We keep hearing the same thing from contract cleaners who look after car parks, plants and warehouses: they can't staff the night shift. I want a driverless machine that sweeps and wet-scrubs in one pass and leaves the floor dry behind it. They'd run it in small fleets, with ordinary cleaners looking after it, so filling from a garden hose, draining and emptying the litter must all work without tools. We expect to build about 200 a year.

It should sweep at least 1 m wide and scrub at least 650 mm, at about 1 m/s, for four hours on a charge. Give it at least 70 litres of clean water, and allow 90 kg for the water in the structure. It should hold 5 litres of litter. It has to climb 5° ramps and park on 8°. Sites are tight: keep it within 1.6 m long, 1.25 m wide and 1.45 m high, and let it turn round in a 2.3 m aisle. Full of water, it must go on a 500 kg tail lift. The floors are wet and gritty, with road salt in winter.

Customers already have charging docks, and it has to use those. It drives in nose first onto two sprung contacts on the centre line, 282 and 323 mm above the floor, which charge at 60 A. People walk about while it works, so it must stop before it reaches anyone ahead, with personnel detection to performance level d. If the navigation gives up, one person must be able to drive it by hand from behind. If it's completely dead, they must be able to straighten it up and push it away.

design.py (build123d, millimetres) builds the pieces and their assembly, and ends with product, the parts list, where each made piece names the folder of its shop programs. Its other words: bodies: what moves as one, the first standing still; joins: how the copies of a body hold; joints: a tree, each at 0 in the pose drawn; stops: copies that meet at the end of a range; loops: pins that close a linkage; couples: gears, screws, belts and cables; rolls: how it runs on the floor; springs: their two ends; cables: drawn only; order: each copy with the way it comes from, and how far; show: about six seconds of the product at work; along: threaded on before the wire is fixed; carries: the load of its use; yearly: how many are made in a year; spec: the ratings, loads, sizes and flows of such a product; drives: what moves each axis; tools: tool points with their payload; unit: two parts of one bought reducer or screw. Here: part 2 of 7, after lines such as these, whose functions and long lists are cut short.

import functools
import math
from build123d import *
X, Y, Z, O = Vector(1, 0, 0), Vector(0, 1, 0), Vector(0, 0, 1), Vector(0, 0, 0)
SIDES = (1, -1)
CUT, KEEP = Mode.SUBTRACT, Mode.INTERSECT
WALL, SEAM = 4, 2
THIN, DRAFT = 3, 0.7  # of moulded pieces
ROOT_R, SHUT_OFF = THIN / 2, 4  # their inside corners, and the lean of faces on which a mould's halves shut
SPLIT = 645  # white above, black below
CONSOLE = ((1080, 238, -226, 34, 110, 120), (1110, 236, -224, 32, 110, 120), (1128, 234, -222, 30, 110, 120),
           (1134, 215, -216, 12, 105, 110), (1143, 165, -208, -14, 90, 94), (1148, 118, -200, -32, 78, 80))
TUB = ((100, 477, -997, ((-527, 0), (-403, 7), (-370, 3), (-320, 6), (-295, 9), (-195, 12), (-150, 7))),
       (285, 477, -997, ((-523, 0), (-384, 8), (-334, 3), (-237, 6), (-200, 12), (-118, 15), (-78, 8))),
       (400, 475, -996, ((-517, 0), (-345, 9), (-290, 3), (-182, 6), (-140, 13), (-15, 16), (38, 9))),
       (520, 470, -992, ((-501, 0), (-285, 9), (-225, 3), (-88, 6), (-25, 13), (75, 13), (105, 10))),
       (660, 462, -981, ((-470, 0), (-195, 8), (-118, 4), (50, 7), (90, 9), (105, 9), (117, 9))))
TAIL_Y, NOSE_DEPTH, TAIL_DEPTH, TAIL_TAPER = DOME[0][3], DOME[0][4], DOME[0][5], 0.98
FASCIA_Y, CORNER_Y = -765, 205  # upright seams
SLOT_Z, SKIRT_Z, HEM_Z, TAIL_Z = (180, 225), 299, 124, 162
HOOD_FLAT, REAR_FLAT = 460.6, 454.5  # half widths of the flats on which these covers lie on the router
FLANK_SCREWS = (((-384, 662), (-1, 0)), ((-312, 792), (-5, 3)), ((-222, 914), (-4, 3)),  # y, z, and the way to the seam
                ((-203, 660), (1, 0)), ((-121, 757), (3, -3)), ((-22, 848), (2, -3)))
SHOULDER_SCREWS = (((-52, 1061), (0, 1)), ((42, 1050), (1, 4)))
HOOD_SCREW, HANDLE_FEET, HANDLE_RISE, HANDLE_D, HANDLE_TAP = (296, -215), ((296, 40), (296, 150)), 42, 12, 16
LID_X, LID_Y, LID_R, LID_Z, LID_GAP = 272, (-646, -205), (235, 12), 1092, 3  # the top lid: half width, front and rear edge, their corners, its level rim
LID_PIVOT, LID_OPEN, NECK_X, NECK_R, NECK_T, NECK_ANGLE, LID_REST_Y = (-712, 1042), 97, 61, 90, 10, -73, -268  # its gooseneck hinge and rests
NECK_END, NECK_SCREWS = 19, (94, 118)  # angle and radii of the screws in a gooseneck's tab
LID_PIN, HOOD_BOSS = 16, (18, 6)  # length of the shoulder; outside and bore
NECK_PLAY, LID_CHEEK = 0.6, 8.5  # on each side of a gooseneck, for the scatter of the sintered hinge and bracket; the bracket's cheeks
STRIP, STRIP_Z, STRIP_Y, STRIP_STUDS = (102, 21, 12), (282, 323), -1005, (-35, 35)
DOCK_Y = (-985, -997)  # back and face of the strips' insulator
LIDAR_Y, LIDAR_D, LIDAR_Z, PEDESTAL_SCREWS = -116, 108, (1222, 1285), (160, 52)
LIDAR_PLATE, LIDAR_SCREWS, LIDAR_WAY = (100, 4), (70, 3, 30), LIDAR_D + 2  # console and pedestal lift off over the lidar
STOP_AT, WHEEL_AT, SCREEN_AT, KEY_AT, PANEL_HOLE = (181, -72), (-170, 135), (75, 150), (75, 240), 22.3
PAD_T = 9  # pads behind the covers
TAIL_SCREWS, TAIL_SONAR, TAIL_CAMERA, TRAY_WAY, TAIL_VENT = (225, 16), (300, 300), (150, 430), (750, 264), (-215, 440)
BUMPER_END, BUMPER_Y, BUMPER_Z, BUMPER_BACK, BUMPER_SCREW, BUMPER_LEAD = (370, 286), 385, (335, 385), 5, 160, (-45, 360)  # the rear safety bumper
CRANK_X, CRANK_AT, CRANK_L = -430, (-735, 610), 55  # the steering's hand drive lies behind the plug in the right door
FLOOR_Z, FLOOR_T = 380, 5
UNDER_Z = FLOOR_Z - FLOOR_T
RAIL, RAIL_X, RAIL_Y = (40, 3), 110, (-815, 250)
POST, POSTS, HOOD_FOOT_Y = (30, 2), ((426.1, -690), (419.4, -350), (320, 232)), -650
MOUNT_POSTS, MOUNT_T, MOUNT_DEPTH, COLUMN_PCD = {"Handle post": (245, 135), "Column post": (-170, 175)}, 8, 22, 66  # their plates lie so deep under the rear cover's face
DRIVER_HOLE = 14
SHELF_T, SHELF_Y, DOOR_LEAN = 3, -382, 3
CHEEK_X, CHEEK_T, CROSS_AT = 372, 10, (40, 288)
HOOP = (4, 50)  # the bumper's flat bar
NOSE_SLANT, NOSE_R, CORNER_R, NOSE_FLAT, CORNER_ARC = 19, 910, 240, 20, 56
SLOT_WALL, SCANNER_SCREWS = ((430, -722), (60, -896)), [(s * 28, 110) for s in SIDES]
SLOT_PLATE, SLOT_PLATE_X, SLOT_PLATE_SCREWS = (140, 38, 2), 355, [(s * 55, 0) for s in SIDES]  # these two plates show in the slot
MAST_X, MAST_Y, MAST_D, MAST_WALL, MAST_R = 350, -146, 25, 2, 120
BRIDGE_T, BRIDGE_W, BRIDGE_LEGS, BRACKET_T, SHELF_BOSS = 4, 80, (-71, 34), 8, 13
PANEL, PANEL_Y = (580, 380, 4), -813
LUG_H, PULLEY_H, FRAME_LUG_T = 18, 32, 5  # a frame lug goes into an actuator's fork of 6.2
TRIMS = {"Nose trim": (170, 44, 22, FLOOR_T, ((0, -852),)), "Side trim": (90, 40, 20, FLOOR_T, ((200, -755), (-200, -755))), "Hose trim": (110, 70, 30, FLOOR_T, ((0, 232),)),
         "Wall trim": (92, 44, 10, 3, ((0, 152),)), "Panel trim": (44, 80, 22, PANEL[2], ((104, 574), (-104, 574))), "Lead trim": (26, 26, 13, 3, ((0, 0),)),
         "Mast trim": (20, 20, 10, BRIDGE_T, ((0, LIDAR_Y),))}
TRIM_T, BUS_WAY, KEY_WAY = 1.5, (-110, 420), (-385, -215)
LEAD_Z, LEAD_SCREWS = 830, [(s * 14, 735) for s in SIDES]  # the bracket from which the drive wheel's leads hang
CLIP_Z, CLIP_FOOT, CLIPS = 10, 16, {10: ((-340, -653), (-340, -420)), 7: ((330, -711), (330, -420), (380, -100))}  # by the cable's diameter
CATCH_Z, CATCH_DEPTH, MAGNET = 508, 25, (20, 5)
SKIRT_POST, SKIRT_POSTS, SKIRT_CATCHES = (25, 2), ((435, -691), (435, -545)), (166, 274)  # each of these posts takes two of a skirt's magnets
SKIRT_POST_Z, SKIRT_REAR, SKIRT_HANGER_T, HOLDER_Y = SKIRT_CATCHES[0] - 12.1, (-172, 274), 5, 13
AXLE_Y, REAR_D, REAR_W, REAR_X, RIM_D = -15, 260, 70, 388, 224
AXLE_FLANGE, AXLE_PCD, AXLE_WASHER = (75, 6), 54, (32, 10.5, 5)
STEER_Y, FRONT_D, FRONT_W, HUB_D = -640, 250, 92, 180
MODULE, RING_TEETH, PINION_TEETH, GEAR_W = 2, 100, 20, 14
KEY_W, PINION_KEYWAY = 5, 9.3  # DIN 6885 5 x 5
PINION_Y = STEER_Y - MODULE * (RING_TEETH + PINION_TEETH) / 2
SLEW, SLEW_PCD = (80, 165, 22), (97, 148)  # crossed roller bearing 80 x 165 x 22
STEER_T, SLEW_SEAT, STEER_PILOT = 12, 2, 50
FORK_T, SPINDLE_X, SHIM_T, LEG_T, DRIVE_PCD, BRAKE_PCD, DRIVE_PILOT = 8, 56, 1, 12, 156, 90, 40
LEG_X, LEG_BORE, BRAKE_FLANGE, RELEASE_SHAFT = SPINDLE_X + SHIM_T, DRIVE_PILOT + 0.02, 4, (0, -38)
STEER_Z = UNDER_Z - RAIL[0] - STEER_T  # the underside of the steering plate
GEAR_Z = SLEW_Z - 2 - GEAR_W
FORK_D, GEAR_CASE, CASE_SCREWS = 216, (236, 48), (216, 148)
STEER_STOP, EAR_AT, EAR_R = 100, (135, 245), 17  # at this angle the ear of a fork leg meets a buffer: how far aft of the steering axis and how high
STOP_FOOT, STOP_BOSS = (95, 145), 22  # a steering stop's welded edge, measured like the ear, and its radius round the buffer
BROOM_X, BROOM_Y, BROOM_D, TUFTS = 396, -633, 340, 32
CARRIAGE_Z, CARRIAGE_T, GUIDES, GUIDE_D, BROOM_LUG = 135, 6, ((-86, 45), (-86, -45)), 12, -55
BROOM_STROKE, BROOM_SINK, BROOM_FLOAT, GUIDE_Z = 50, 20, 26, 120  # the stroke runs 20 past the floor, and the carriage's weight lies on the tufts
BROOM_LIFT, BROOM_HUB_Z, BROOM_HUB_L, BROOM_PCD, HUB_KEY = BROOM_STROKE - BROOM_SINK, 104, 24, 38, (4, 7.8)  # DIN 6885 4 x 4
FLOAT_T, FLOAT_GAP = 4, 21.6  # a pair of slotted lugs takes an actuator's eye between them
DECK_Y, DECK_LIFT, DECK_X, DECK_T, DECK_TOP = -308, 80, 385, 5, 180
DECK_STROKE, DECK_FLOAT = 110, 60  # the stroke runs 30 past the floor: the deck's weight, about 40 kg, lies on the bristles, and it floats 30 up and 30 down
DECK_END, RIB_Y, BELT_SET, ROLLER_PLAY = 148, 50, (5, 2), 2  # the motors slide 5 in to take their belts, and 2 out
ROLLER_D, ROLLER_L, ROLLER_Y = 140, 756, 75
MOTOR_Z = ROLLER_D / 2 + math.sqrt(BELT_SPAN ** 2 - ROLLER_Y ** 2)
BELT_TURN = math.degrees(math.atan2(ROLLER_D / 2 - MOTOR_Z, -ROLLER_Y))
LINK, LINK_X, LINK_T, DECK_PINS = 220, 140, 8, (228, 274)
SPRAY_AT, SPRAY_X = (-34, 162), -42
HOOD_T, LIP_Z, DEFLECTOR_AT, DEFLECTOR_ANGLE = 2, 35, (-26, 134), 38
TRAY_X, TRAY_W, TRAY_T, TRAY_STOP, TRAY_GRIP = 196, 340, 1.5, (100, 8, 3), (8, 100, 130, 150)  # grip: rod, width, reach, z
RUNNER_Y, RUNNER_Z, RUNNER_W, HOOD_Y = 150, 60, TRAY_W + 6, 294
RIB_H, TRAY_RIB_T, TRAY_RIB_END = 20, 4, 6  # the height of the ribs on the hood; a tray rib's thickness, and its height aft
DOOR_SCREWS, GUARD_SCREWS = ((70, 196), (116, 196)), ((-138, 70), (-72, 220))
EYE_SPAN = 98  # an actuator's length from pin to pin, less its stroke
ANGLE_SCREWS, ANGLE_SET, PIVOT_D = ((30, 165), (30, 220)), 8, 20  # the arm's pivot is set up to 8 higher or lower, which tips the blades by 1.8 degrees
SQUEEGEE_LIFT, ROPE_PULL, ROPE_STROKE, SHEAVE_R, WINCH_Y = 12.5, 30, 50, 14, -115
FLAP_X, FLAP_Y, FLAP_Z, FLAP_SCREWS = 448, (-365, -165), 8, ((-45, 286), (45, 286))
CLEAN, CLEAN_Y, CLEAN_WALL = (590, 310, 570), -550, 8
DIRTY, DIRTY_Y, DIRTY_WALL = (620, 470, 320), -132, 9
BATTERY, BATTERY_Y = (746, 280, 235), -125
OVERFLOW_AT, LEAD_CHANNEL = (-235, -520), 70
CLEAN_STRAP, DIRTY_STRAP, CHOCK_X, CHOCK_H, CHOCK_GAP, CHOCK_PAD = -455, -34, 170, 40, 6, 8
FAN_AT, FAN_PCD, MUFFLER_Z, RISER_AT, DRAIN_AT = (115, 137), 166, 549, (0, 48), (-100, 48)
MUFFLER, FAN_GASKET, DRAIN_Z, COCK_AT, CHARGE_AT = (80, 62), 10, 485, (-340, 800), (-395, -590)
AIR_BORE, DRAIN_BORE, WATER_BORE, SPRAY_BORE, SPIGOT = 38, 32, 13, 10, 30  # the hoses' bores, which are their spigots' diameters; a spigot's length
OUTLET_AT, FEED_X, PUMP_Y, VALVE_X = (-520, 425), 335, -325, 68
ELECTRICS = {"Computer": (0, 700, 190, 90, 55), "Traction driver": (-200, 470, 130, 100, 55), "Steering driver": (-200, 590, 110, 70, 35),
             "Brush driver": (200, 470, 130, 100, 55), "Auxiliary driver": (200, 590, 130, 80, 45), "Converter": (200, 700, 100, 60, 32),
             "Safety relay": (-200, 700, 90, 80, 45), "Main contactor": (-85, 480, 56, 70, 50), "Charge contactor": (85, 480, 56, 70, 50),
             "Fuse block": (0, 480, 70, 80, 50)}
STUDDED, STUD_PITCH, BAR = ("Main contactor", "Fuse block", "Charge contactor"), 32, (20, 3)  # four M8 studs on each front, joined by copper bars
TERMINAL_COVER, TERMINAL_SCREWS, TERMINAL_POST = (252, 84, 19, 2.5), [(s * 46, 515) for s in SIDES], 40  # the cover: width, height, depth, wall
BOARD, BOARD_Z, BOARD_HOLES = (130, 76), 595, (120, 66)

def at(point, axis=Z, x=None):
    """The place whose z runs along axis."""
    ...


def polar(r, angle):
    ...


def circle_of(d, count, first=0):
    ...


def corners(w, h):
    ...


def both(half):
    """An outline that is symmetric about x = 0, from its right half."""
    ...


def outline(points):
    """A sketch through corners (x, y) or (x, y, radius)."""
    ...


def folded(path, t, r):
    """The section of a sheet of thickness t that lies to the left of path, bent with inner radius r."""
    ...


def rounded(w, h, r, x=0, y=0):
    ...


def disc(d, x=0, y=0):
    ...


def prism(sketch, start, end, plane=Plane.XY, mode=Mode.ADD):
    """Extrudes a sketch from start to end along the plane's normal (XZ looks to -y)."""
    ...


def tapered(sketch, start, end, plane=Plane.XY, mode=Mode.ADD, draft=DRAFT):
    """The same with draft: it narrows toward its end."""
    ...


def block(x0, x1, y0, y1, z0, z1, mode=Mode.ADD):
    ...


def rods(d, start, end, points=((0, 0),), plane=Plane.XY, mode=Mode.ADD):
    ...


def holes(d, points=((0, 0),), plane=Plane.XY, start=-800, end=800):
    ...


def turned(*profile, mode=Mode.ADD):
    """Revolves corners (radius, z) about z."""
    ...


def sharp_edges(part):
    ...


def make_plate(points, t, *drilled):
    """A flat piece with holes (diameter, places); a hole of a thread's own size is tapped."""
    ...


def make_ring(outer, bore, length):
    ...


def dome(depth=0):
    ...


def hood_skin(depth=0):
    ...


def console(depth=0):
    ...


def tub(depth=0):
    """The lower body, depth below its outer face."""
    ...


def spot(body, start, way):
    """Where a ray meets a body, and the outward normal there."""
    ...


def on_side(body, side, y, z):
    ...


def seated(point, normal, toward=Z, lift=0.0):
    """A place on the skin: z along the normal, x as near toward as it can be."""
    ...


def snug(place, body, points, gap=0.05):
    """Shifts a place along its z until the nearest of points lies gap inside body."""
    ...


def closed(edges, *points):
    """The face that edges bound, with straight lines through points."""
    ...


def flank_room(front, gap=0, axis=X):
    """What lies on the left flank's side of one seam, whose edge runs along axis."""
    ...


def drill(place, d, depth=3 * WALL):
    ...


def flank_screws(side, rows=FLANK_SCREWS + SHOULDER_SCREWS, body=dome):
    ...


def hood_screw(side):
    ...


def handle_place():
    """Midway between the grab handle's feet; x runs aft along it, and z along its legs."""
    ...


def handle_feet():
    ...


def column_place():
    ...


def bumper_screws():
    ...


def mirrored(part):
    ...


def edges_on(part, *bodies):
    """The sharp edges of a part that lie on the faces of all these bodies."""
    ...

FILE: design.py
def make_dock_block():
    """Insulator of the docking strips, bonded into the fascia. Copper sleeves pass through it, so that each lead is clamped on metal."""
    middle, (back, face) = sum(STRIP_Z) / 2, DOCK_Y
    with BuildPart() as insulator:
        prism(rounded(STRIP[0] + 30, 90, 8, 0, middle), -back, 1000, Plane.XZ)
        add(tub(WALL + 0.05), mode=KEEP)
        prism(rounded(STRIP[0] + 5.4, 67.4, 5, 0, middle), -back, -face, Plane.XZ)
        for z in STRIP_Z:
            prism(rounded(STRIP[0] + 0.6, STRIP[1] + 0.6, 0.3, 0, z), -STRIP_Y - STRIP[2], -face, Plane.XZ, CUT)
        holes(10.4, [(x, z) for x in STRIP_STUDS for z in STRIP_Z], Plane.XZ, 900, 1100)
    return insulator.part


def make_dock_strip():
    with BuildPart() as strip:
        prism(rounded(*STRIP[1:], 1, 0, 0), -STRIP[0] / 2, STRIP[0] / 2)
        holes(5, [(0, z) for z in STRIP_STUDS], Plane.XZ, STRIP[2] / 2 - 9.4, STRIP[2])
    return strip.part


FOOT_PILOT, FOOT_CROWN, LUG_CROWNS, HOLDER_CROWN = 40, 400, {dome: 700, tub: 210}, 150  # from the bonded face; radii of the faces that meet a cover
FOOT_W, FOOT_H, FOOT_WALL, BOSS_H, FOOT_HOLE, LUG_T, HOLDER_T = 32, 24, 3, 14, 3.8, 3, 3.5
CONSOLE_CROWN, RIB_R = 115, 1
FOOT_LEANS = {"Foot": 1, "Hanging foot": -2, "Leaning foot": 5, "Console foot": 8}


def crown(r, lean):
    """Rounds the face at z = 0 about y, and leans it back."""
    rods(2 * r, -100, 100, plane=Plane((0, 0, -r / math.cos(math.radians(lean))), z_dir=(0, *polar(1, -lean))), mode=KEEP)


def make_foot(lean):
    """Bonded inside a cover on its face at z = 0."""
    face = lambda y, behind=0: (y, -behind - y * math.tan(math.radians(lean)))
    drafted = lambda points, mode=Mode.ADD: extrude(Plane.YZ * outline(points), FOOT_W / 2, both=True, taper=DRAFT, mode=mode)
    with BuildPart() as foot:
        drafted([(-1, 3), (FOOT_H + 1, 3), face(FOOT_H + 1, FOOT_WALL), (*face(FOOT_WALL, FOOT_WALL), 1.5), (FOOT_WALL, 3 - FOOT_PILOT), (-1, 3 - FOOT_PILOT)])
        prism(outline(both([(20, 5), (20, -9), (FOOT_W / 2, -9), (2, 2 - FOOT_PILOT)])), -30, 2, Plane.XZ, KEEP)
        angle = foot.part
        prism(outline([face(1, 2), face(20, 2), (BOSS_H - 2, 3 - FOOT_PILOT), (1, 3 - FOOT_PILOT)]), -1.1, 1.1, Plane.YZ)  # rib
        fillet([edge for edge in edges_on(foot.part, angle) if abs(abs(edge.center().X) - 1.1) < 0.01 and edge.length > 2], RIB_R)
        rods(9.6, -BOSS_H - 1, 1, [(0, -FOOT_PILOT)], Plane.XZ)
        drafted([face(0), face(FOOT_H), (FOOT_H, -30), (BOSS_H, -30), (BOSS_H, -50), (0, -50)], KEEP)
        crown(FOOT_CROWN, lean)
        holes(FOOT_HOLE, [(0, -FOOT_PILOT)], Plane.XZ)
    return foot.part


def make_console_foot():
    """The same, rounded to the console's wall."""
    lean = FOOT_LEANS["Console foot"]
    z, y = polar(-CONSOLE_CROWN, lean)
    with BuildPart() as foot:
        add(make_foot(lean))
        rods(2 * CONSOLE_CROWN, -FOOT_W, FOOT_W, [(FOOT_H / 2 + y, z - FOOT_H / 2 * math.tan(math.radians(lean)))], Plane.YZ, KEEP)
    return foot.part


def make_holder(lean):
    """Bonded inside a door or a skirt."""
    with BuildPart() as holder:
        extrude(Plane.XY.offset(-HOLDER_T) * rounded(28, 2 * HOLDER_Y, 3, 0, HOLDER_Y), 5, taper=2 * DRAFT)
        crown(HOLDER_CROWN, lean)
        r, seat = MAGNET[0] / 2, MAGNET[1] - 0.5 - CATCH_DEPTH
        tube = outline([(r - 0.7, -HOLDER_T), (r - 0.5, seat), (r + 0.05, seat), (r + 0.1, -CATCH_DEPTH), (r + 1.9, -CATCH_DEPTH), (r + 2.15, -HOLDER_T)])
        revolve(Plane.XZ.offset(-HOLDER_Y) * tube, Axis((0, HOLDER_Y, 0), Z))
    return holder.part


def backing(region, plane, screws):
    """Bonded behind the rear cover's edge."""
    with BuildPart() as behind_flat:
        block(REAR_FLAT - WALL - 0.1, 600, -300, 300, SPLIT, 800)
        add(flank_room(False, SEAM / 2), mode=CUT)
    with BuildPart() as strip:
        prism(region, -110, 70, plane)
        add(dome(WALL + 0.1), mode=KEEP)
        add(dome(WALL + PAD_T), mode=CUT)
        add(behind_flat.part, mode=CUT)
        for place in flank_screws(1, screws):
            drill(place, 3.3, 20)
    return strip.part


@functools.cache
def make_left_seam_strip():
    return backing(outline([(-222, 650, 3), (-131, 763), (-24, 865, 6), (4, 829, 6), (-93, 738), (-166, 650, 6)]), Plane.YZ.offset(MAST_X + 100), FLANK_SCREWS[3:])


@functools.cache
def make_left_shoulder_strip():
    a, b = (p.position for p in flank_screws(1, SHOULDER_SCREWS))
    return backing(rounded((b - a).length + 22, 48, 6, 0, 12), Plane(seated(*on_side(dome(), 1, (a.Y + b.Y) / 2, (a.Z + b.Z) / 2), b - a)), SHOULDER_SCREWS)


def make_right_seam_strip():
    return mirrored(make_left_seam_strip())


def make_right_shoulder_strip():
    return mirrored(make_left_shoulder_strip())


def pad_under_top(region):
    """A pad that lies against the top of the hood or the lid, from inside."""
    with BuildPart(mode=Mode.PRIVATE) as pad:
        prism(region, 1000, 1200)
        add(dome(WALL + 0.1), mode=KEEP)
        add(dome(WALL + PAD_T), mode=CUT)
    return pad.part


def neck_plane(side, x, angle=0):
    """Across the lid's pivot, x from the middle; its own x runs aft, raised by angle."""
    return Plane((side * x, *LID_PIVOT), x_dir=(0, *polar(1, angle)), z_dir=X)


def make_gooseneck():
    """Swings up round the hood's edge.."""
    inner, outer, arc = NECK_R - NECK_T / 2, NECK_R + NECK_T / 2, NECK_END - NECK_ANGLE
    with BuildSketch() as shape:
        add(disc(2 * outer) - disc(2 * inner))
        add(outline([(0, 0), (2 * outer, 0), polar(2 * outer, arc / 2), polar(2 * outer, arc)]), mode=KEEP)
        add([rounded(outer + NECK_T / 2, NECK_T, NECK_T, (outer - NECK_T / 2) / 2 - 0.5), disc(24), Rot(0, 0, arc) * rounded(42, 16, 8, sum(NECK_SCREWS) / 2)])
    with BuildPart() as neck:
        prism(shape.sketch, 0, NECK_T)
        holes(10.2)
        holes(4.5, [polar(r, arc) for r in NECK_SCREWS])
    return neck.part


def make_lid_hinge():
    """Bonded under the lid."""
    rib = rounded(42, 50, 6, sum(NECK_SCREWS) / 2 + 1, 17) - [disc(3.3, r) for r in NECK_SCREWS]
    pad = pad_under_top(rounded(2 * (NECK_X + NECK_T), 56, 8, 0, LID_Y[0] + 34))
    with BuildPart() as leaf:
        for side in SIDES:
            prism(rib, 0, -side * NECK_T, neck_plane(side, NECK_X, NECK_END))
        add(dome(WALL + 2), mode=KEEP)
        add(pad)
    return leaf.part


def make_lid_bracket():
    """Bonded under the hood."""
    cheek, x = outline([(-14, -14, 13), (14, -14, 13), (50, 20), (50, 50), (-14, 50)]), NECK_X + NECK_T + NECK_PLAY
    pad = pad_under_top(rounded(2 * x + 40, 76, 8, 0, LID_PIVOT[0] + 18))
    with BuildPart() as bracket:
        for side in SIDES:
            prism(cheek - disc(8.4), 0, side * LID_CHEEK, neck_plane(side, x))
            prism(disc(10.2), 0, side * (LID_PIN - NECK_T - 2 * NECK_PLAY), neck_plane(side, x), CUT)  # the pin's shoulder is drawn up against this step
            prism(rounded(22, 30, 1, 38, 15 + NECK_T / 2 + 0.05), 0, side * (NECK_T + 2), neck_plane(side, NECK_X, NECK_ANGLE + LID_OPEN))
        add(dome(WALL + 2), mode=KEEP)
        add(pad)
    return bracket.part


@functools.cache
def make_left_lid_rest():
    """Bonded under the hood's edge."""
    with BuildPart() as rest:
        add(pad_under_top(rounded(44, 40, 6, LID_X + 6, LID_REST_Y)))
    return rest.part


def make_right_lid_rest():
    return mirrored(make_left_lid_rest())


def make_lug(body):
    """Screwed on inside a seam."""
    with BuildPart() as lug:
        extrude(Plane.XY.offset(-LUG_T) * rounded(36, 14, 4, 10), 4, taper=2 * DRAFT)
        crown(LUG_CROWNS[body], 0)
        extrude(Plane.XY.offset(-LUG_T) * disc(8.6), -8, taper=DRAFT)
        extrude(Plane.XY.offset(-LUG_T) * rounded(24, 2, 1, 12), -4, taper=DRAFT)  # rib
        holes(3.3)
    return lug.part


def make_hood_boss():
    return make_ring(*HOOD_BOSS, hood_gap())


def hood_gap():
    """From the hood's inner face down to its bracket, which lies on the bend of the mast."""
    place = Plane(hood_screw(1))
    centre = Vector(MAST_X - MAST_R, 0, CONSOLE[0][0] - BRIDGE_T - MAST_D / 2 - MAST_R)
    return round((place.origin - centre).dot(place.z_dir) - MAST_R - MAST_D / 2 - BRACKET_T - WALL - 0.1, 1)


def staple(half, low, high, r):
    """The centre line of a bow handle."""
    with BuildLine(mode=Mode.PRIVATE) as line:
        FilletPolyline((-half, 0, low), (-half, 0, high), (half, 0, high), (half, 0, low), radius=r)
    return line.wire()


def handle_path():
    """Its legs pass through the cover, and stand on the frame."""
    return staple(handle_feet()[0][0], -MOUNT_DEPTH, HANDLE_RISE, 1.5 * HANDLE_D)


def make_handle():
    with BuildPart() as handle:
        sweep(Plane(handle_path() @ 0) * disc(HANDLE_D), handle_path())
        holes(6, handle_feet(), start=-MOUNT_DEPTH, end=HANDLE_TAP - MOUNT_DEPTH)
    return handle.part


# ---------------------------------------------------------------- frame: laser-cut plate and sawn tube, welded.

def nose_line(inset):
    """Right half of the arcs that follow the nose: apex and corner with their radii."""
    (_, w, nose, _), slant = TUB[0], math.radians(NOSE_SLANT)
    apex = nose - NOSE_R * (1 / math.cos(slant) - 1) + inset / math.cos(slant)
    return [(0, apex, NOSE_R - inset), (w - inset, apex + (w - inset) * math.tan(slant), CORNER_R - inset)]


def foot_on(body, point, normal, z, kind):
    """A foot that stands on (or hangs under) a plate at height z, against the inside of a cover."""
    way, slope = Vector(normal.X, normal.Y).normalized(), math.tan(math.radians(FOOT_LEANS[kind]))
    place = at((point.X, point.Y, z), way, Z.cross(way) * math.copysign(1, slope)) * Pos(0, 0, -12)
    sag = lambda x, h: x * x / 2 / FOOT_CROWN + (body is console) * (h - FOOT_H / 2) ** 2 / 2 / CONSOLE_CROWN
    return kind, snug(place, body(WALL), [(x, h, -h * slope - sag(x, h)) for x in (-16, 0, 16) for h in (0.1, 12, 24)], 0.12 if body is console else 0.05)


@functools.cache
def feet():
    """The kind and the place of each cover's bonded feet."""
    middle = lambda z, kind: z + math.copysign(12, FOOT_LEANS[kind])
    side = lambda body, s, y, z, kind="Foot": foot_on(body, *on_side(body(), s, y, middle(z, kind)), z, kind)
    end = lambda body, x, way, z, kind="Foot": foot_on(body, *spot(body(), (x, way * 1200, middle(z, kind)), -Y * way), z, kind)
    flank = lambda s: [*(side(tub, s, y, UNDER_Z, "Hanging foot") for y in (-495, -400)), side(tub, s, 95, FLOOR_Z), side(tub, s, -60, SPLIT - SHELF_T, "Hanging foot")]
    return {"Fascia": [end(tub, x, -1, FLOOR_Z) for x in (-400, -170, 170, 400)], "Left side": flank(1), "Right side": flank(-1),
            "Hood": [side(hood_skin, s, HOOD_FOOT_Y, SPLIT) for s in SIDES],
            "Rear cover": [*(side(dome, s, 40, SPLIT, "Leaning foot") for s in SIDES), *(end(dome, s * 180, 1, SPLIT, "Leaning foot") for s in SIDES)],
            "Console": [*(side(console, s, -101, CONSOLE[0][0], "Console foot") for s in SIDES), *(end(console, s * 70, 1, CONSOLE[0][0], "Console foot") for s in SIDES)]}


def feet_of(kind):
    return [(cover, place) for cover, rows in feet().items() for name, place in rows if name == kind]


def pilots(*covers):
    return [foot * Pos(0, 0, -FOOT_PILOT) for cover in covers for _, foot in feet()[cover]]


PLATE_COVERS = ("Fascia", "Left side", "Right side", "Rear cover", "Hood")


def pilots_near(z, *covers):
    return [(round(p.position.X, 2), round(p.position.Y, 2)) for p in pilots(*covers) if abs(p.position.Z - z) < 6]


def broom_place(side):
    return Pos(side * BROOM_X, BROOM_Y) * Rot(0, 0, 90 - 90 * side)


def guide_points():
    return [(s * (BROOM_X + x), BROOM_Y + y) for s in SIDES for x, y in GUIDES]


def strap_points(size, y):
    return [(s * (size[0] / 2 + 15), y) for s in SIDES]


PUMP_SCREWS, SADDLE_SCREWS = [(190, PUMP_Y + s * 36) for s in SIDES], [(s * 30, 0) for s in SIDES]
CHARGE_SCREWS = [(CHARGE_AT[0], CHARGE_AT[1] + s * 30) for s in SIDES]
FLAP_Y_MID = sum(FLAP_Y) / 2
CLIP_SCREWS = [(x + math.copysign(CLIP_FOOT, x), y) for points in CLIPS.values() for x, y in points]


def trimmed(*names):
    """The openings that take these edge trims."""
    return [rounded(w + 2 * TRIM_T, h + 2 * TRIM_T, r + TRIM_T, *p) for w, h, r, _, points in map(TRIMS.get, names) for p in points]


def make_platform():
    w = TUB[0][1] - 32
    with BuildPart() as plate:
        prism(outline(both([*nose_line(32)[:2], (w, -560), (w + 7, -380), (w + 7, -200), (w - 8, -150), (w - 8, TAIL_Y - 28, 172)])), 0, FLOOR_T)
        holes(170, [(0, STEER_Y)])
        for opening in (rounded(92, 110, 8, 0, PINION_Y + 9), rounded(56, 90, 8, 0, DECK_Y - 20), *trimmed("Nose trim", "Side trim", "Hose trim")):
            prism(opening, -1, 9, mode=CUT)
        holes(30, [(VALVE_X, PUMP_Y)])
        holes(50, [OVERFLOW_AT])
        holes(DRIVER_HOLE, pilots_near(SPLIT, "Rear cover"))
        holes(5.5, pilots_near(FLOOR_Z, *PLATE_COVERS))
        holes(6.6, guide_points())
        holes(5, strap_points(CLEAN, CLEAN_STRAP) + strap_points(BATTERY, BATTERY_Y) + PUMP_SCREWS + CHARGE_SCREWS + CLIP_SCREWS)
        holes(4, SADDLE_SCREWS)
    return plate.part


def make_tube(size, wall, length):
    with BuildPart() as tube:
        prism(rounded(size, size, 2 * wall), 0, length)
        prism(rounded(size - 2 * wall, size - 2 * wall, wall), 0, length, mode=CUT)
        holes(6, [(0, length / 2)], Plane.XZ, 0, size)  # vent
    return tube.part


def make_rail():
    return make_tube(*RAIL, RAIL_Y[1] - RAIL_Y[0])


def make_cross_tube():
    return make_tube(*RAIL, 2 * CHEEK_X)


def make_post():
    return make_tube(*POST, SPLIT - SHELF_T - FLOOR_Z)


def mount_place(post):
    """The underside of the plate on a post's top."""
    return (handle_place() if post == "Handle post" else column_place()) * Pos(0, 0, -MOUNT_DEPTH - MOUNT_T)


def mount_top(post):
    """The same, seen from the post's foot."""
    return Plane(Pos(*MOUNT_POSTS[post], FLOOR_Z).inverse() * mount_place(post))


def make_mount_post(post):
    """Welded to the platform and into the shelf, and mitred to its plate: a hand's pull or lean goes into the frame."""
    with BuildPart() as tube:
        add(make_tube(*POST, 700))
        split(bisect_by=mount_top(post), keep=Keep.BOTTOM)
    return tube.part


def make_handle_plate():
    end = handle_feet()[0][0] + 14
    return make_plate([(-end, -14, 12), (end, -14, 12), (end, 68, 8), (24, 68, 8), (-end, 14, 12)], MOUNT_T, (6.6, handle_feet()))


def make_column_plate():
    return make_plate([(44, -42, 30), (44, 42, 30), (-36, 42, 20), (-86, 20, 6), (-86, -20, 6), (-36, -42, 20)], MOUNT_T, (24, [(0, 0)]), (6, circle_of(COLUMN_PCD, 3)))


def make_post_cap():
    """Closes a front post, and carries one of the hood's feet."""
    x, y = pilots_near(SPLIT, "Hood")[0]
    hole = (x - POSTS[0][0], y - POSTS[0][1])
    return make_plate([(-22, -15, 4), (15, -15, 4), (15, hole[1] + 16, 4), (-22, hole[1] + 16, 4)], SHELF_T, (5.5, [hole]))


def make_tail_bracket():
    """The tail panel is screwed to it from outside."""
    high = TAIL_SCREWS[1]
    with BuildPart() as bracket:
        prism(folded([(12, 0), (-high, 0), (-high, -40)], 4, 4), -12, 12, Plane.XZ)
        holes(5)
    return bracket.part


def make_front_beam():
    return make_tube(*POST, 2 * POSTS[1][0] - POST[0])


def make_rear_beam():
    return make_tube(*POST, 2 * POSTS[2][0] - POST[0])


def motor_screws():
    return [(x, y + PINION_Y - STEER_Y) for x, y in corners(65, 65)]


READER_SCREWS = [(s * 14, 80) for s in SIDES]


def steering_seats():
    """Diameter, place and depth of the bearing's recess and of the motor's bore; one set-up after welding cuts both, and so sets the gears' distance."""
    return [(SLEW[1] + 0.12, (0, 0), SLEW_SEAT), (STEER_PILOT + 0.02, (0, PINION_Y - STEER_Y), STEER_T)]


def make_steering_plate():
    with BuildPart() as plate:
        add(make_plate(both([(LINK_X, -172, 20), (LINK_X, 125, 5)]), STEER_T, (132, [(0, 0)]),
                       (5, circle_of(SLEW_PCD[1], 10, 18)), (6, motor_screws()), (3, READER_SCREWS), (4, corners(*CASE_SCREWS))))
        for d, point, depth in steering_seats():
            holes(d, [point], end=depth)
    return plate.part


def make_steering_stop():
    """Hangs from the steering plate, square to the way of the fork's ear, and carries the buffer that ends the steering's travel."""
    (y, z), r = EAR_AT, STOP_BOSS
    return make_plate([(STOP_FOOT[0], STEER_Z), (STOP_FOOT[1], STEER_Z), (y + r, z + r, r), (y + r, z - r, r - 2), (y - r, z - r, r - 2)], STEER_T, (9, [EAR_AT]))


def make_cheek():
    """Carries a stub axle at its origin."""
    top = UNDER_Z - REAR_D / 2
    return make_plate([(-40, -40, 30), (40, -40, 30), (95, 100, 30), (95, top), (-80, top), (-80, 100, 30)], CHEEK_T, (25, [(0, 0)]), (8, circle_of(AXLE_PCD, 4, 45)))


def make_link_hanger():
    pins = [(0, z + DECK_LIFT / 2) for z in DECK_PINS]
    return make_plate([(-16, pins[0][1] - 16, 12), (16, pins[0][1] - 16, 12), (16, UNDER_Z), (-70, UNDER_Z), (-70, 320, 10)], LINK_T, (8, pins))


def make_arm_hanger():
    """Straddles the cross tube between the trays' lanes; the squeegee's pivot plate is clamped to it."""
    (y, z), half, low = CROSS_AT, RAIL[0] / 2, ANGLE_SCREWS[0][1] - 25
    fore, aft = y - half - 0.2, y + half + 0.2
    return make_plate([(8, low, 8), (52, low, 8), (72, z - 40, 40), (72, z + 12, 4), (aft, z + 12), (aft, z - half), (fore, z - half), (fore, z + 12), (8, z + 12, 4)], CHEEK_T, (8, ANGLE_SCREWS))


def make_lug_plate(high=LUG_H, t=6, d=10.2):
    return make_plate([(-18, 0), (18, 0), (11, high + 11, 9), (-11, high + 11, 9)], t, (d, [(0, high)]))


def make_frame_lug():
    return make_lug_plate(t=FRAME_LUG_T)


def make_pulley_lug():
    return make_lug_plate(PULLEY_H, LINK_T, 8)


def make_rope_keeper():
    """Hugs the sheave 1 outside its flanges, so that the slack rope can't leave the groove."""
    with BuildPart() as keeper:
        prism(outline([(-10, PULLEY_H), (30, PULLEY_H), (30, -9, 8), (0, -9), (-10, 0)]), -LINK_T / 2, LINK_T / 2)
        holes(2 * SHEAVE_R + 10)
    return keeper.part


def bridge_path():
    (fore, aft), high = BRIDGE_LEGS, DECK_TOP + DECK_LIFT + 2 * LUG_H + DECK_FLOAT + EYE_SPAN + DECK_STROKE - FLOOR_Z + BRIDGE_T / 2
    with BuildLine(mode=Mode.PRIVATE) as path:
        FilletPolyline((0, fore, 0), (0, fore, high), (0, aft, high), (0, aft, 0), radius=2 * BRIDGE_T)
    return path.wire()


def make_actuator_bridge():
    with BuildPart() as bridge:
        sweep(Pos(0, BRIDGE_LEGS[0]) * outline(both([(BRIDGE_W / 2, -BRIDGE_T / 2), (BRIDGE_W / 2, BRIDGE_T / 2)])), bridge_path())
    return bridge.part


def slot_plates():
    (x0, y0), (x1, y1) = SLOT_WALL
    y = y1 + (y0 - y1) * (SLOT_PLATE_X - x1) / (x0 - x1)
    return [at((s * SLOT_PLATE_X, y, sum(SLOT_Z) / 2), (s * (y0 - y1), x1 - x0, 0), (x0 - x1, s * (y0 - y1), 0)) for s in SIDES]


def make_slot_wall():
    """Backs the safety scanner's slot and carries the bumper."""
    with BuildPart() as wall:
        prism(folded([*((-x, y) for x, y in SLOT_WALL), *SLOT_WALL[::-1]], 3, 4), 0, UNDER_Z - SLOT_Z[0])
        holes(5, SCANNER_SCREWS, Plane.XZ, 880, 910)
        prism(*trimmed("Wall trim"), 880, 910, Plane.XZ, CUT)
        for place in slot_plates():
            holes(4, SLOT_PLATE_SCREWS, Plane(Pos(0, 0, -SLOT_Z[0]) * place), -5, 1)
    return wall.part

def make_slot_plate():
    w, h, t = SLOT_PLATE
    return make_plate(both([(w / 2, -h / 2, 3), (w / 2, h / 2, 3)]), t, (4.5, SLOT_PLATE_SCREWS))


def hoop_path(inset, corner=CORNER_ARC, tail=10):
    """Arcs round the nose at z = 0, from the robot's right to its left."""
    def run(start, heading, *legs):
        with BuildLine(mode=Mode.PRIVATE) as line:
            for size, angle in legs:
                edge = JernArc(start, polar(1, heading), size, angle) if angle else PolarLine(start, size, heading)
                start, heading = edge @ 1, heading + angle
        return line.wire(), start

    legs = ((NOSE_FLAT, 0), (CORNER_R - inset, corner), (tail, 0))
    end = run((0, TUB[0][2] + inset), 0, (NOSE_R - inset, NOSE_SLANT), *legs)[1]
    return run((-end.X, end.Y), -NOSE_SLANT - corner, *legs[::-1], (NOSE_R - inset, 2 * NOSE_SLANT), *legs)[0]


def along_hoop(section, path):
    """Sweeps a section drawn as (outward, z)."""
    end = 0 if (path @ 0).X < 0 else 1
    way = (path % end) * (1 - 2 * end)
    sweep(Plane(path @ end, x_dir=way.cross(Z), z_dir=-way) * section, path)


def edge_screws():
    """Where the safety edge's end tabs are screwed to the hoop."""
    path, places = hoop_path(0, CORNER_ARC - 6, 1), []
    for end in (0, 1):
        way = (path % end).cross(Z)
        places.append(at(path @ end + Z * (SLOT_Z[0] - 32), way * (1 if way.Y < 0 else -1), Z))
    return places


def make_hoop():
    top = SLOT_Z[0] - 4
    with BuildPart() as hoop:
        along_hoop(outline([(-HOOP[0], top - HOOP[1]), (0, top - HOOP[1]), (0, top), (-HOOP[0], top)]), hoop_path(0))
        for place in edge_screws():
            drill(place, 4)
        drill(at((0, TUB[0][2], SLOT_Z[0] - 32), -Y), 8)  # cable way
    return hoop.part


def make_safety_edge():
    z = SLOT_Z[0] - 32
    with BuildPart() as edge:
        along_hoop(outline([(0.1, z - 12), (2, z - 12), (2, z + 12), (0.1, z + 12)]), hoop_path(0, CORNER_ARC - 4, 1))
        along_hoop(outline([(0.1, z - 19), (21, z - 17, 7), (21, z - 2, 3), (26, z - 1, 3), (26, z + 14, 8), (0.1, z + 19)]), hoop_path(0, CORNER_ARC - 11, 1))
        for place in edge_screws():
            drill(place, 4.5)
    return edge.part


def make_rear_bumper():
    """Switching foam on a back plate that is shaped to the tail; it stands 65 behind the squeegee."""
    (x, y), front = BUMPER_END, CORNER_Y + 30
    with BuildPart() as bumper:
        prism(closed([Edge.make_three_point_arc((-x, y), (0, BUMPER_Y), (x, y))], (x, y), (x, front), (-x, front), (-x, y)), *BUMPER_Z)
        fillet(bumper.edges().filter_by(GeomType.CIRCLE), 12)
        add(tub(-0.1), mode=CUT)
        for place in bumper_screws():
            drill(place, 5.5)
            holes(14, plane=Plane(place), start=BUMPER_BACK, end=120)
    return bumper.part


def make_bumper_plate():
    (x0, y0), (x1, y1) = SLOT_WALL
    with BuildPart() as plate:
        prism(outline(both([*nose_line(2), (TUB[0][1] - 2, -600)])), 0, 4)
        prism(outline(both([(x1 - 4, y1 + 16, 10), (x0 - 4, y0 + 16), (x0 + 26, y0 + 16), (x0 + 26, FASCIA_Y - 2), (600, FASCIA_Y - 2), (600, 0)])), 0, 4, mode=CUT)
        holes(DRIVER_HOLE, pilots_near(FLOOR_Z, "Fascia"))
    return plate.part


@functools.cache
def skirt_catches(side):
    """A skirt's magnet holders: two on each post, and the last on its hanger."""
    on_posts = [at((side * (x + SKIRT_POST[0] / 2 + CATCH_DEPTH + 0.5), y, z - HOLDER_Y), X * side, Y * side) for x, y in SKIRT_POSTS for z in SKIRT_CATCHES]
    point, normal = on_side(tub(WALL), side, *SKIRT_REAR)
    way = Vector(normal.X, normal.Y).normalized()
    return [*on_posts, at(point - Z * HOLDER_Y - way * 0.08, way, Z.cross(way))]


def make_skirt_post():
    """Backs a skirt down to its hem, ahead of the rollers' way out."""
    return make_tube(*SKIRT_POST, UNDER_Z - SKIRT_POST_Z)


def make_skirt_ledge():
    """Closes a skirt post; the lower magnet holder lies on it."""
    half = SKIRT_POST[0] / 2
    return make_plate([(-half, -half, 4), (half + 10, -half, 4), (half + 10, half, 4), (-half, half, 4)], 3)


def make_skirt_hanger():
    """Takes a skirt's rear magnet, above the rollers' way out."""
    return make_plate(both([(25, -2, 8), (25, UNDER_Z - SKIRT_REAR[1] + HOLDER_Y)]), SKIRT_HANGER_T)


def make_crank_bracket():
    post = POSTS[0][1] - POST[0] / 2 - CRANK_AT[0]
    return make_plate([(-22, -20, 10), (post, -20), (post, 20), (-22, 20, 10)], 4, (PANEL_HOLE, [(0, 0)]))


def make_flap_hanger():
    """It ends above the lowered deck, so that idler door and roller come out under it."""
    return make_plate(both([(60, 272, 6), (60, 300, 6), (30, 330), (30, UNDER_Z)]), 4, (5, FLAP_SCREWS))


def make_flap():
    w = (FLAP_Y[1] - FLAP_Y[0]) / 2
    return make_plate(both([(w, FLAP_Z, 3), (w, 156, 20), (60, 297, 3)]), 4, (5.5, FLAP_SCREWS))


def make_flap_strip():
    return make_plate(both([(60, 276, 3), (60, 296, 3)]), 2, (5.5, FLAP_SCREWS))


def make_chock():
    """Keeps a tank or the battery from sliding under its strap; a foam pad on it takes up the moulding's scatter."""
    return make_plate(both([(30, 0), (30, CHOCK_H, 6)]), 4)


def fan_screws():
    return [(FAN_AT[0] + x, FAN_AT[1] + y) for x, y in circle_of(FAN_PCD, 3, 30)]


def make_shelf():
    with BuildPart() as shelf:
        add(make_plate(both([(440, SHELF_Y, 10), (436, TAIL_Y - 26, 186)]), SHELF_T, (AIR_BORE + 2, [FAN_AT]), (54, [RISER_AT, DRAIN_AT]), (10, [KEY_WAY]),
                       (5.5, fan_screws() + strap_points(DIRTY, DIRTY_STRAP) + pilots_near(SPLIT, "Left side", "Right side", "Rear cover"))))
        for point in MOUNT_POSTS.values():
            prism(rounded(POST[0] + 0.4, POST[0] + 0.4, 2 * POST[1], *point), -1, 9, mode=CUT)
    return shelf.part


def make_shelf_boss():
    """Tapped M5 and welded under the shelf."""
    with BuildPart() as boss:
        turned((2.5, 0), (7, 0), (7, SHELF_BOSS - 0.5), (6.5, SHELF_BOSS), (2.5, SHELF_BOSS))
    return boss.part


def make_gusset():
    """Spreads the mast's foot over the shelf."""
    return make_plate([(-104, 0), (190, 0), (190, 12, 4), (14, 90, 6), (-14, 90, 6), (-104, 12, 4)], 4)


def mast_path():
    return staple(MAST_X, 0, CONSOLE[0][0] - BRIDGE_T - MAST_D / 2 - SPLIT, MAST_R)


def make_mast():
    with BuildPart() as mast:
        with BuildSketch(Plane(mast_path() @ 0)):
            Circle(MAST_D / 2)
            Circle(MAST_D / 2 - MAST_WALL, mode=CUT)
        sweep(path=mast_path())
    return mast.part


def make_bridge_plate():
    """Carries the lidar's post. Its four arms take the console's feet, and its rim when a hand leans on it."""
    (z, half, nose, tail, _, _), fore, aft = CONSOLE[0], MAST_Y - 20, MAST_Y + 62
    with BuildPart() as plate:
        add(make_plate(both([(25, nose, 6), (45, fore, 20), (half, fore, 10), (half, aft, 10), (140, aft, 20), (90, tail, 10)]), BRIDGE_T, (5.5, pilots_near(z, "Console"))))
        for opening in (*trimmed("Mast trim"), rounded(90, 70, 20, 0, -30)):
            prism(opening, -1, 9, mode=CUT)
    return plate.part


def make_lidar_post():
    return make_tube(*RAIL, LIDAR_Z[0] - LIDAR_PLATE[1] - CONSOLE[0][0])


def make_lidar_plate():
    with BuildPart() as plate:
        add(make_ring(LIDAR_PLATE[0], 24, LIDAR_PLATE[1]))
        holes(4.5, circle_of(*LIDAR_SCREWS))
    return plate.part


def make_hood_bracket():
    reach = MAST_Y - HOOD_SCREW[1]
    return make_plate([(-13, -13, 6), (reach + 16, -13, 6), (reach + 16, 13, 6), (-13, 13, 6)], BRACKET_T, (5, [(0, 0)]))


def unit_screws():
    return [(x, z + s * (h / 2 + 7)) for x, z, _, h, _ in ELECTRICS.values() for s in SIDES]


def board_screws():
    return [(x, BOARD_Z + z) for x, z in corners(*BOARD_HOLES)]


def make_panel():
    w, h, t = PANEL
    with BuildPart() as panel:
        prism(folded([(-w / 2, 40), (-w / 2, 0), (w / 2, 0), (w / 2, 40)], t, t), FLOOR_Z, FLOOR_Z + h)
        for opening in trimmed("Panel trim"):
            prism(opening, -5, 5, Plane.XZ, CUT)
        holes(10, [BUS_WAY], Plane.XZ, -5, 5)
        holes(4, unit_screws() + LEAD_SCREWS + TERMINAL_SCREWS, Plane.XZ, -5, 5)
        holes(3, board_screws(), Plane.XZ, -5, 5)
    return panel.part


def make_lead_bracket():
    """Screwed behind the electrics panel. The drive wheel's leads hang from it down the steering axis, so that they twist over 540 mm."""
    back = PANEL_Y + PANEL[2] - STEER_Y
    with BuildPart() as bracket:
        prism(folded([(24, 3), (back, 3), (back, LEAD_SCREWS[0][1] - 20 - LEAD_Z)], 3, 3), -24, 24, Plane.YZ)
        prism(*trimmed("Lead trim"), -1, 9, mode=CUT)
        holes(4.5, [(x, z - LEAD_Z) for x, z in [*LEAD_SCREWS, unit_screws()[0]]], Plane.XZ)  # the third clears the computer's screw
    return bracket.part


def make_link_bar():
    """Carries the battery's current from the fuse block to a contactor."""
    half = (ELECTRICS["Charge contactor"][0] - STUD_PITCH) / 2
    return make_plate(both([(half + 12, -BAR[0] / 2, 3), (half + 12, BAR[0] / 2, 3)]), BAR[1], (8.5, [(s * half, 0) for s in SIDES]))


# ---------------------------------------------------------------- steering and traction

def gear(teeth, first=0):
    """Involute outline, 20 degrees, with 0.16 of backlash in a pair."""
    r, half = MODULE * teeth / 2, math.pi / 2 / teeth - 0.04 / (MODULE * teeth / 2)
    base, root, tip = r * math.cos(math.radians(20)), r - 1.25 * MODULE, r + MODULE
    roll = lambda k: math.tan(math.acos(min(base / k, 1))) - math.acos(min(base / k, 1))
    edges, start = [], max(base, root)
    for k in range(teeth):
        point = lambda radius, s, n=k: polar(radius, first + math.degrees(2 * math.pi * n / teeth + s * (half + roll(r) - roll(radius))))
        for s in SIDES:
            edges.append(Edge.make_three_point_arc(point(start, s), point((start + tip) / 2, s), point(tip, s)))
            if start > root:
                edges.append(Edge.make_line(point(root, s), point(start, s)))
        edges += [Edge.make_three_point_arc(point(tip, -1), point(tip, 0), point(tip, 1)),
                  Edge.make_three_point_arc(point(root, 1), polar(root, first + 360 * (k + 0.5) / teeth), point(root, -1, k + 1))]
    return Sketch([Face(Wire(edges))])


def make_ring_gear():
    with BuildPart() as wheel:
        prism(gear(RING_TEETH), 0, GEAR_W)
        rods(118, GEAR_W, GEAR_W + 2)  # bears on the inner ring only
        r = SLEW[0] / 2 - 0.015
        turned((0, GEAR_W), (r, GEAR_W), (r, GEAR_W + 5.5), (r - 0.5, GEAR_W + 6), (0, GEAR_W + 6))  # pilot in that ring's bore
        holes(50)
        holes(5.5, circle_of(SLEW_PCD[0], 10, 18))
    return wheel.part


def make_pinion():
    with BuildPart() as pinion:
        prism(gear(PINION_TEETH), 0, GEAR_W + 2)
        rods(30, GEAR_W + 2, GEAR_W + 14)
        holes(14)
        block(0, PINION_KEYWAY, -KEY_W / 2, KEY_W / 2, -1, 40, CUT)
        holes(5, [(0, GEAR_W + 8)], Plane.XZ, 0, 20)
    return pinion.part


def make_encoder_sleeve():
    with BuildPart() as sleeve:
        turned((21, 0), (24.5, 0), (25.04, 1), (25.04, GEAR_W + 6), (28, GEAR_W + 6), (28, 52), (24.98, 52), (24.98, 61), (24.5, 62), (21, 62))
    return sleeve.part


def make_fork_plate():
    """It closes the gear case from below."""
    with BuildPart() as plate:
        rods(FORK_D, 0, FORK_T)
        holes(48)
        holes(5.5, circle_of(SLEW_PCD[0], 10, 18))
    return plate.part


def gear_case_body(inset):
    d, high = GEAR_CASE
    with BuildPart() as body:
        tapered(disc(d - 2 * inset), 0, high - inset)
        tapered(rounded(68 - 2 * inset, 128 - 2 * inset, 34, 0, PINION_Y - STEER_Y + 30), 0, high - inset)
        fillet([edge for edge in sharp_edges(body.part) if abs(edge.center().Z - high / 2) < THIN], 2 * THIN + inset)
        fillet(body.faces().sort_by(Axis.Z)[-1].edges(), ROOT_R + THIN - inset)
    return body.part


def make_gear_case():
    """Keeps fingers, grit and spray from the steering gears; it hangs on its face at z = 0."""
    with BuildPart() as case:
        add(gear_case_body(0))
        for x, y in corners(*CASE_SCREWS):
            tapered(Pos(x, y) * Rot(0, 0, math.degrees(math.atan2(y, x))) * rounded(40, 16, 8, -12), 0, THIN)
        fillet([edge for edge in case.edges().filter_by_position(Axis.Z, THIN - 0.01, THIN + 0.01) if (edge @ 0.5).length < GEAR_CASE[0] / 2 + 0.1], ROOT_R)
        add(gear_case_body(THIN), mode=CUT)
        holes(FORK_D + 4)
        holes(4.5, corners(*CASE_SCREWS))
    return case.part


def make_fork_leg():
    """Both legs are bored in line after welding; the spigots of motor and brake pass through them into the hub reducer.
    The ear points aft, and swings under the gear case to a steering stop."""
    top, tip, level = GEAR_Z - FORK_T - FRONT_D / 2, EAR_AT[0] + EAR_R, EAR_AT[1] - FRONT_D / 2
    notch = [(22, top), (22, top - 26, 8)]  # for the cables
    foot, waist, *head = both([(94, -94, 93), (94, 40, 40), (70, top), *notch])
    ear = [(waist[0], level - 50, 40), (tip, level - EAR_R - 4, EAR_R), (tip, level + EAR_R, EAR_R), (86, level + EAR_R, 12)]
    return make_plate([foot, *ear, *head], LEG_T, (LEG_BORE, [(0, 0)]),
                      (9, circle_of(DRIVE_PCD, 4, 45)), (5, circle_of(BRAKE_PCD, 3, 90)))


def make_shim():
    """Slid in between reducer and leg; its thickness is chosen to suit the welded fork."""
    with BuildPart() as shim:
        add(make_ring(DRIVE_PCD + 20, DRIVE_PILOT + 1, SHIM_T))
        holes(9, circle_of(DRIVE_PCD, 4, 45))
    return shim.part


def drive_spigot(bore):
    """Corners (radius, z) of a spigot that passes a fork leg and a shim, and enters a spindle by 3."""
    r, end = DRIVE_PILOT / 2 - 0.01, -LEG_T - SHIM_T - 3
    return [(bore / 2, end), (r - 0.8, end), (r, end + 0.8), (r, 0)]


def make_brake_flange():
    """Centres the brake on the fork's bore, and is the face that its disc rubs on."""
    top = BRAKE_FLANGE + 2
    with BuildPart() as flange:
        turned(*drive_spigot(18), (51.5, 0), (51.5, BRAKE_FLANGE), (38.98, BRAKE_FLANGE), (38.98, top - 0.4), (38.6, top), (9, top))
        holes(5.5, circle_of(BRAKE_PCD, 3, 90))
    return flange.part


def brake_cover_line():
    """The inner face of the spun cover: radius, z."""
    return [(92, 0), (63, 0), (58, 75), (0, 75)]


def grommets():
    """The cable ways in the cover's wall."""
    (r0, _), (r1, top) = brake_cover_line()[1:3]
    return [at((0, 0, z), Z) * Rot(0, 0, turn) * at((0, r0 + THIN + 0.1 + (r1 - r0) * z / top, 0), (0, top, r0 - r1)) for turn, z in ((5, 38), (-5, 57), (0, 19))]


def make_brake_cover():
    with BuildPart() as cover:
        revolve(Plane.XZ * folded(brake_cover_line()[::-1], THIN, 4), Axis.Z)
        holes(9, circle_of(DRIVE_PCD, 4, 45))
        holes(9.5, [RELEASE_SHAFT])
        for place in grommets():
            drill(place, 10, 6)
    return cover.part


# ---------------------------------------------------------------- rear wheels

def make_stub_axle():  # its flange is screwed to the cheek; seats for two 6205 bearings
    d, t = AXLE_FLANGE
    with BuildPart() as axle:
        turned((0, -9.5), (12, -9.5), (12.48, -9), (12.48, 0), (d / 2, 0), (d / 2, t), (18, t), (16, t + 2), (16, 16), (12.5, 16), (12.5, 45), (12, 45.5), (0, 45.5))
        holes(9, circle_of(AXLE_PCD, 4, 45))
        holes(10, start=25, end=46)
    return axle.part


def make_rear_wheel():
    r = RIM_D / 2 - 0.05
    with BuildPart() as wheel:
        turned((22, 10), (26, 10), (26, 55.5), (26.5, 56), (44, 56), (84, 62), (96, REAR_W), (r - 1, REAR_W), (r, REAR_W - 1), (r, 1), (r - 1, 0), (98, 0), (92, 6), (22, 6))
    return wheel.part


def make_hub_cap():
    with BuildPart() as hub_cap:  # its spigot holds the outer rings against their shoulder, and a lever fits under its rim
        turned((22, 0), (25.5, 0), (26.045, 1), (26.045, 16), (39, 16), (42, 18), (42, 26), (36, 32), (0, 32), (0, 26), (22, 26))
    return hub_cap.part


# ---------------------------------------------------------------- broom lifts.

def bush_screws():
    return [(x + s * 16, y) for x, y in GUIDES for s in SIDES]


def make_carriage():
    return make_plate([(38, -38, 30), (38, 38, 30), (-64, 62, 10), (-112, 62, 10), (-112, -62, 10), (-64, -62, 10)], CARRIAGE_T,
                      (26, [(0, 0)]), (5.5, circle_of(48, 4, 45)), (13, GUIDES), (4, bush_screws()))


def make_slotted_lug(half, pin, play):
    """An actuator's pin hangs in the top of its slot, and comes free when the bristles stand on the floor."""
    with BuildPart() as lug:
        prism(outline(both([(half, 0), (half, 18), (12, pin + 12, 9)])), 0, FLOAT_T)
        prism(rounded(10.2, 10.2 + play, 6, 0, pin - play / 2), -1, 9, mode=CUT)
    return lug.part


def make_broom_lug():
    return make_slotted_lug(16, BROOM_PIN_Z - CARRIAGE_TOP, BROOM_FLOAT)


def make_broom_hub():
    """Keyed on the motor's shaft; three screws through the broom take the torque from its flange."""
    with BuildPart() as hub:
        turned((6, 0), (11.4, 0), (11.9, 0.5), (11.9, 18), (27, 18), (27, BROOM_HUB_L), (6.5, BROOM_HUB_L), (6, BROOM_HUB_L - 0.5))
        block(0, HUB_KEY[1], -HUB_KEY[0] / 2, HUB_KEY[0] / 2, -1, 30, CUT)
        holes(5, circle_of(BROOM_PCD, 3, 60))
    return hub.part


def make_guide_rod():
    long, r = UNDER_Z - GUIDE_Z, GUIDE_D / 2
    with BuildPart() as guide:
        turned((0, 0), (r - 1, 0), (r, 1), (r, long), (0, long))
        holes(6, start=long - 14, end=long)
    return guide.part


def make_rod_socket():
    """Welded under the platform; it takes a knock on the broom off the rod's screw."""
    r = GUIDE_D / 2 + 0.025
    with BuildPart() as socket:
        turned((r, 0), (11, 0), (11, 24), (10, 25), (r + 0.5, 25), (r, 24.5))
    return socket.part


# ---------------------------------------------------------------- scrub deck: stainless sheet.

def make_deck_hood():
    with BuildPart() as hood:
        prism(folded([(HOOD_Y, DECK_TOP), (-60, DECK_TOP), (-154, 112), (-154, LIP_Z)], HOOD_T, 3), -DECK_X, DECK_X, Plane.YZ)
        for s in SIDES:  # narrower between the rear wheels
            block(s * (TRAY_X + RUNNER_W / 2), s * 400, DECK_END, 500, 0, 200, CUT)
        holes(14, [(SPRAY_X, SPRAY_AT[0])])
    return hood.part


def make_deflector():
    """It reaches from over the nip up to the roof, and hides the spray bar from the litter."""
    run, rise = polar(1, DEFLECTOR_ANGLE)
    return make_plate(both([(DECK_X, 0), (DECK_X, round((DECK_TOP - HOOD_T - DEFLECTOR_AT[1] - HOOD_T * run) / rise - 0.1, 1))]), HOOD_T)


def housing_screws(y):
    return [(y + a, ROLLER_D / 2 + b) for a, b in circle_of(54, 3, 90)]


def deck_motor_screws():
    return [(a, MOTOR_Z + b) for a, b in circle_of(75, 4, 45)]


def make_deck_side():
    """Carries one roller's drive, and is cut away where the other roller comes out. It stays 11 from the rear tyre."""
    way, r = ROLLER_Y - ROLLER_D / 2 - 2, ROLLER_D / 2 + 2
    with BuildPart() as side:
        prism(outline([(-DECK_END, 24, 8), (way, 24, 4), (way, ROLLER_D + 2, r), (DECK_END, ROLLER_D + 2, 3), (DECK_END, DECK_TOP + 34, 20), (56, DECK_TOP + 34, 10),
                       (56, MOTOR_Z + 50, 24), (-56, MOTOR_Z + 50, 24), (-DECK_END, DECK_TOP + 4, 10)]), 0, DECK_T)
        block(-8, 8, MOTOR_Z, MOTOR_Z + 60, -1, 9, CUT)  # the motor's shaft drops in here, once the links are screwed on
        holes(30, [(-ROLLER_Y, ROLLER_D / 2)])
        holes(5.5, housing_screws(-ROLLER_Y))
        for d, points in ((30, [(0, MOTOR_Z)]), (6.6, deck_motor_screws())):  # the motor slides to tension its belt
            for p in points:
                prism(Pos(p) * Rot(0, 0, BELT_TURN) * rounded(d + sum(BELT_SET), d, d, (BELT_SET[0] - BELT_SET[1]) / 2), -1, 9, mode=CUT)
        holes(8.5, DOOR_SCREWS)
        holes(4, GUARD_SCREWS)
    return side.part


def make_idler_door():
    """Two wing screws hold it; it comes off by hand with its bearings, and the roller follows."""
    top = DECK_TOP + 32
    return make_plate([(22, 24, 8), (DECK_END, 24, 8), (DECK_END, 170, 20), (132, top, 8), (54, top, 8), (22, 130)], DECK_T, (30, [(ROLLER_Y, ROLLER_D / 2)]),
                      (5.5, housing_screws(ROLLER_Y)), (8.5, DOOR_SCREWS))


def make_deck_rib():
    """Two of them carry the deck's weight from its sides to the lugs."""
    return make_plate(both([(DECK_X, 0), (DECK_X, RIB_H)]), LINK_T)


def make_tray_rib():
    """Stands on the hood over each wall of a runner, and carries the overhanging tray to the rear deck rib."""
    root = RIB_Y + LINK_T
    return make_plate([(root, 0), (HOOD_Y, 0), (HOOD_Y, TRAY_RIB_END, 3), (RUNNER_Y, RIB_H), (root, RIB_H)], TRAY_RIB_T)


def make_deck_lug():
    return make_slotted_lug(RIB_Y, LUG_H + DECK_FLOAT, DECK_FLOAT)
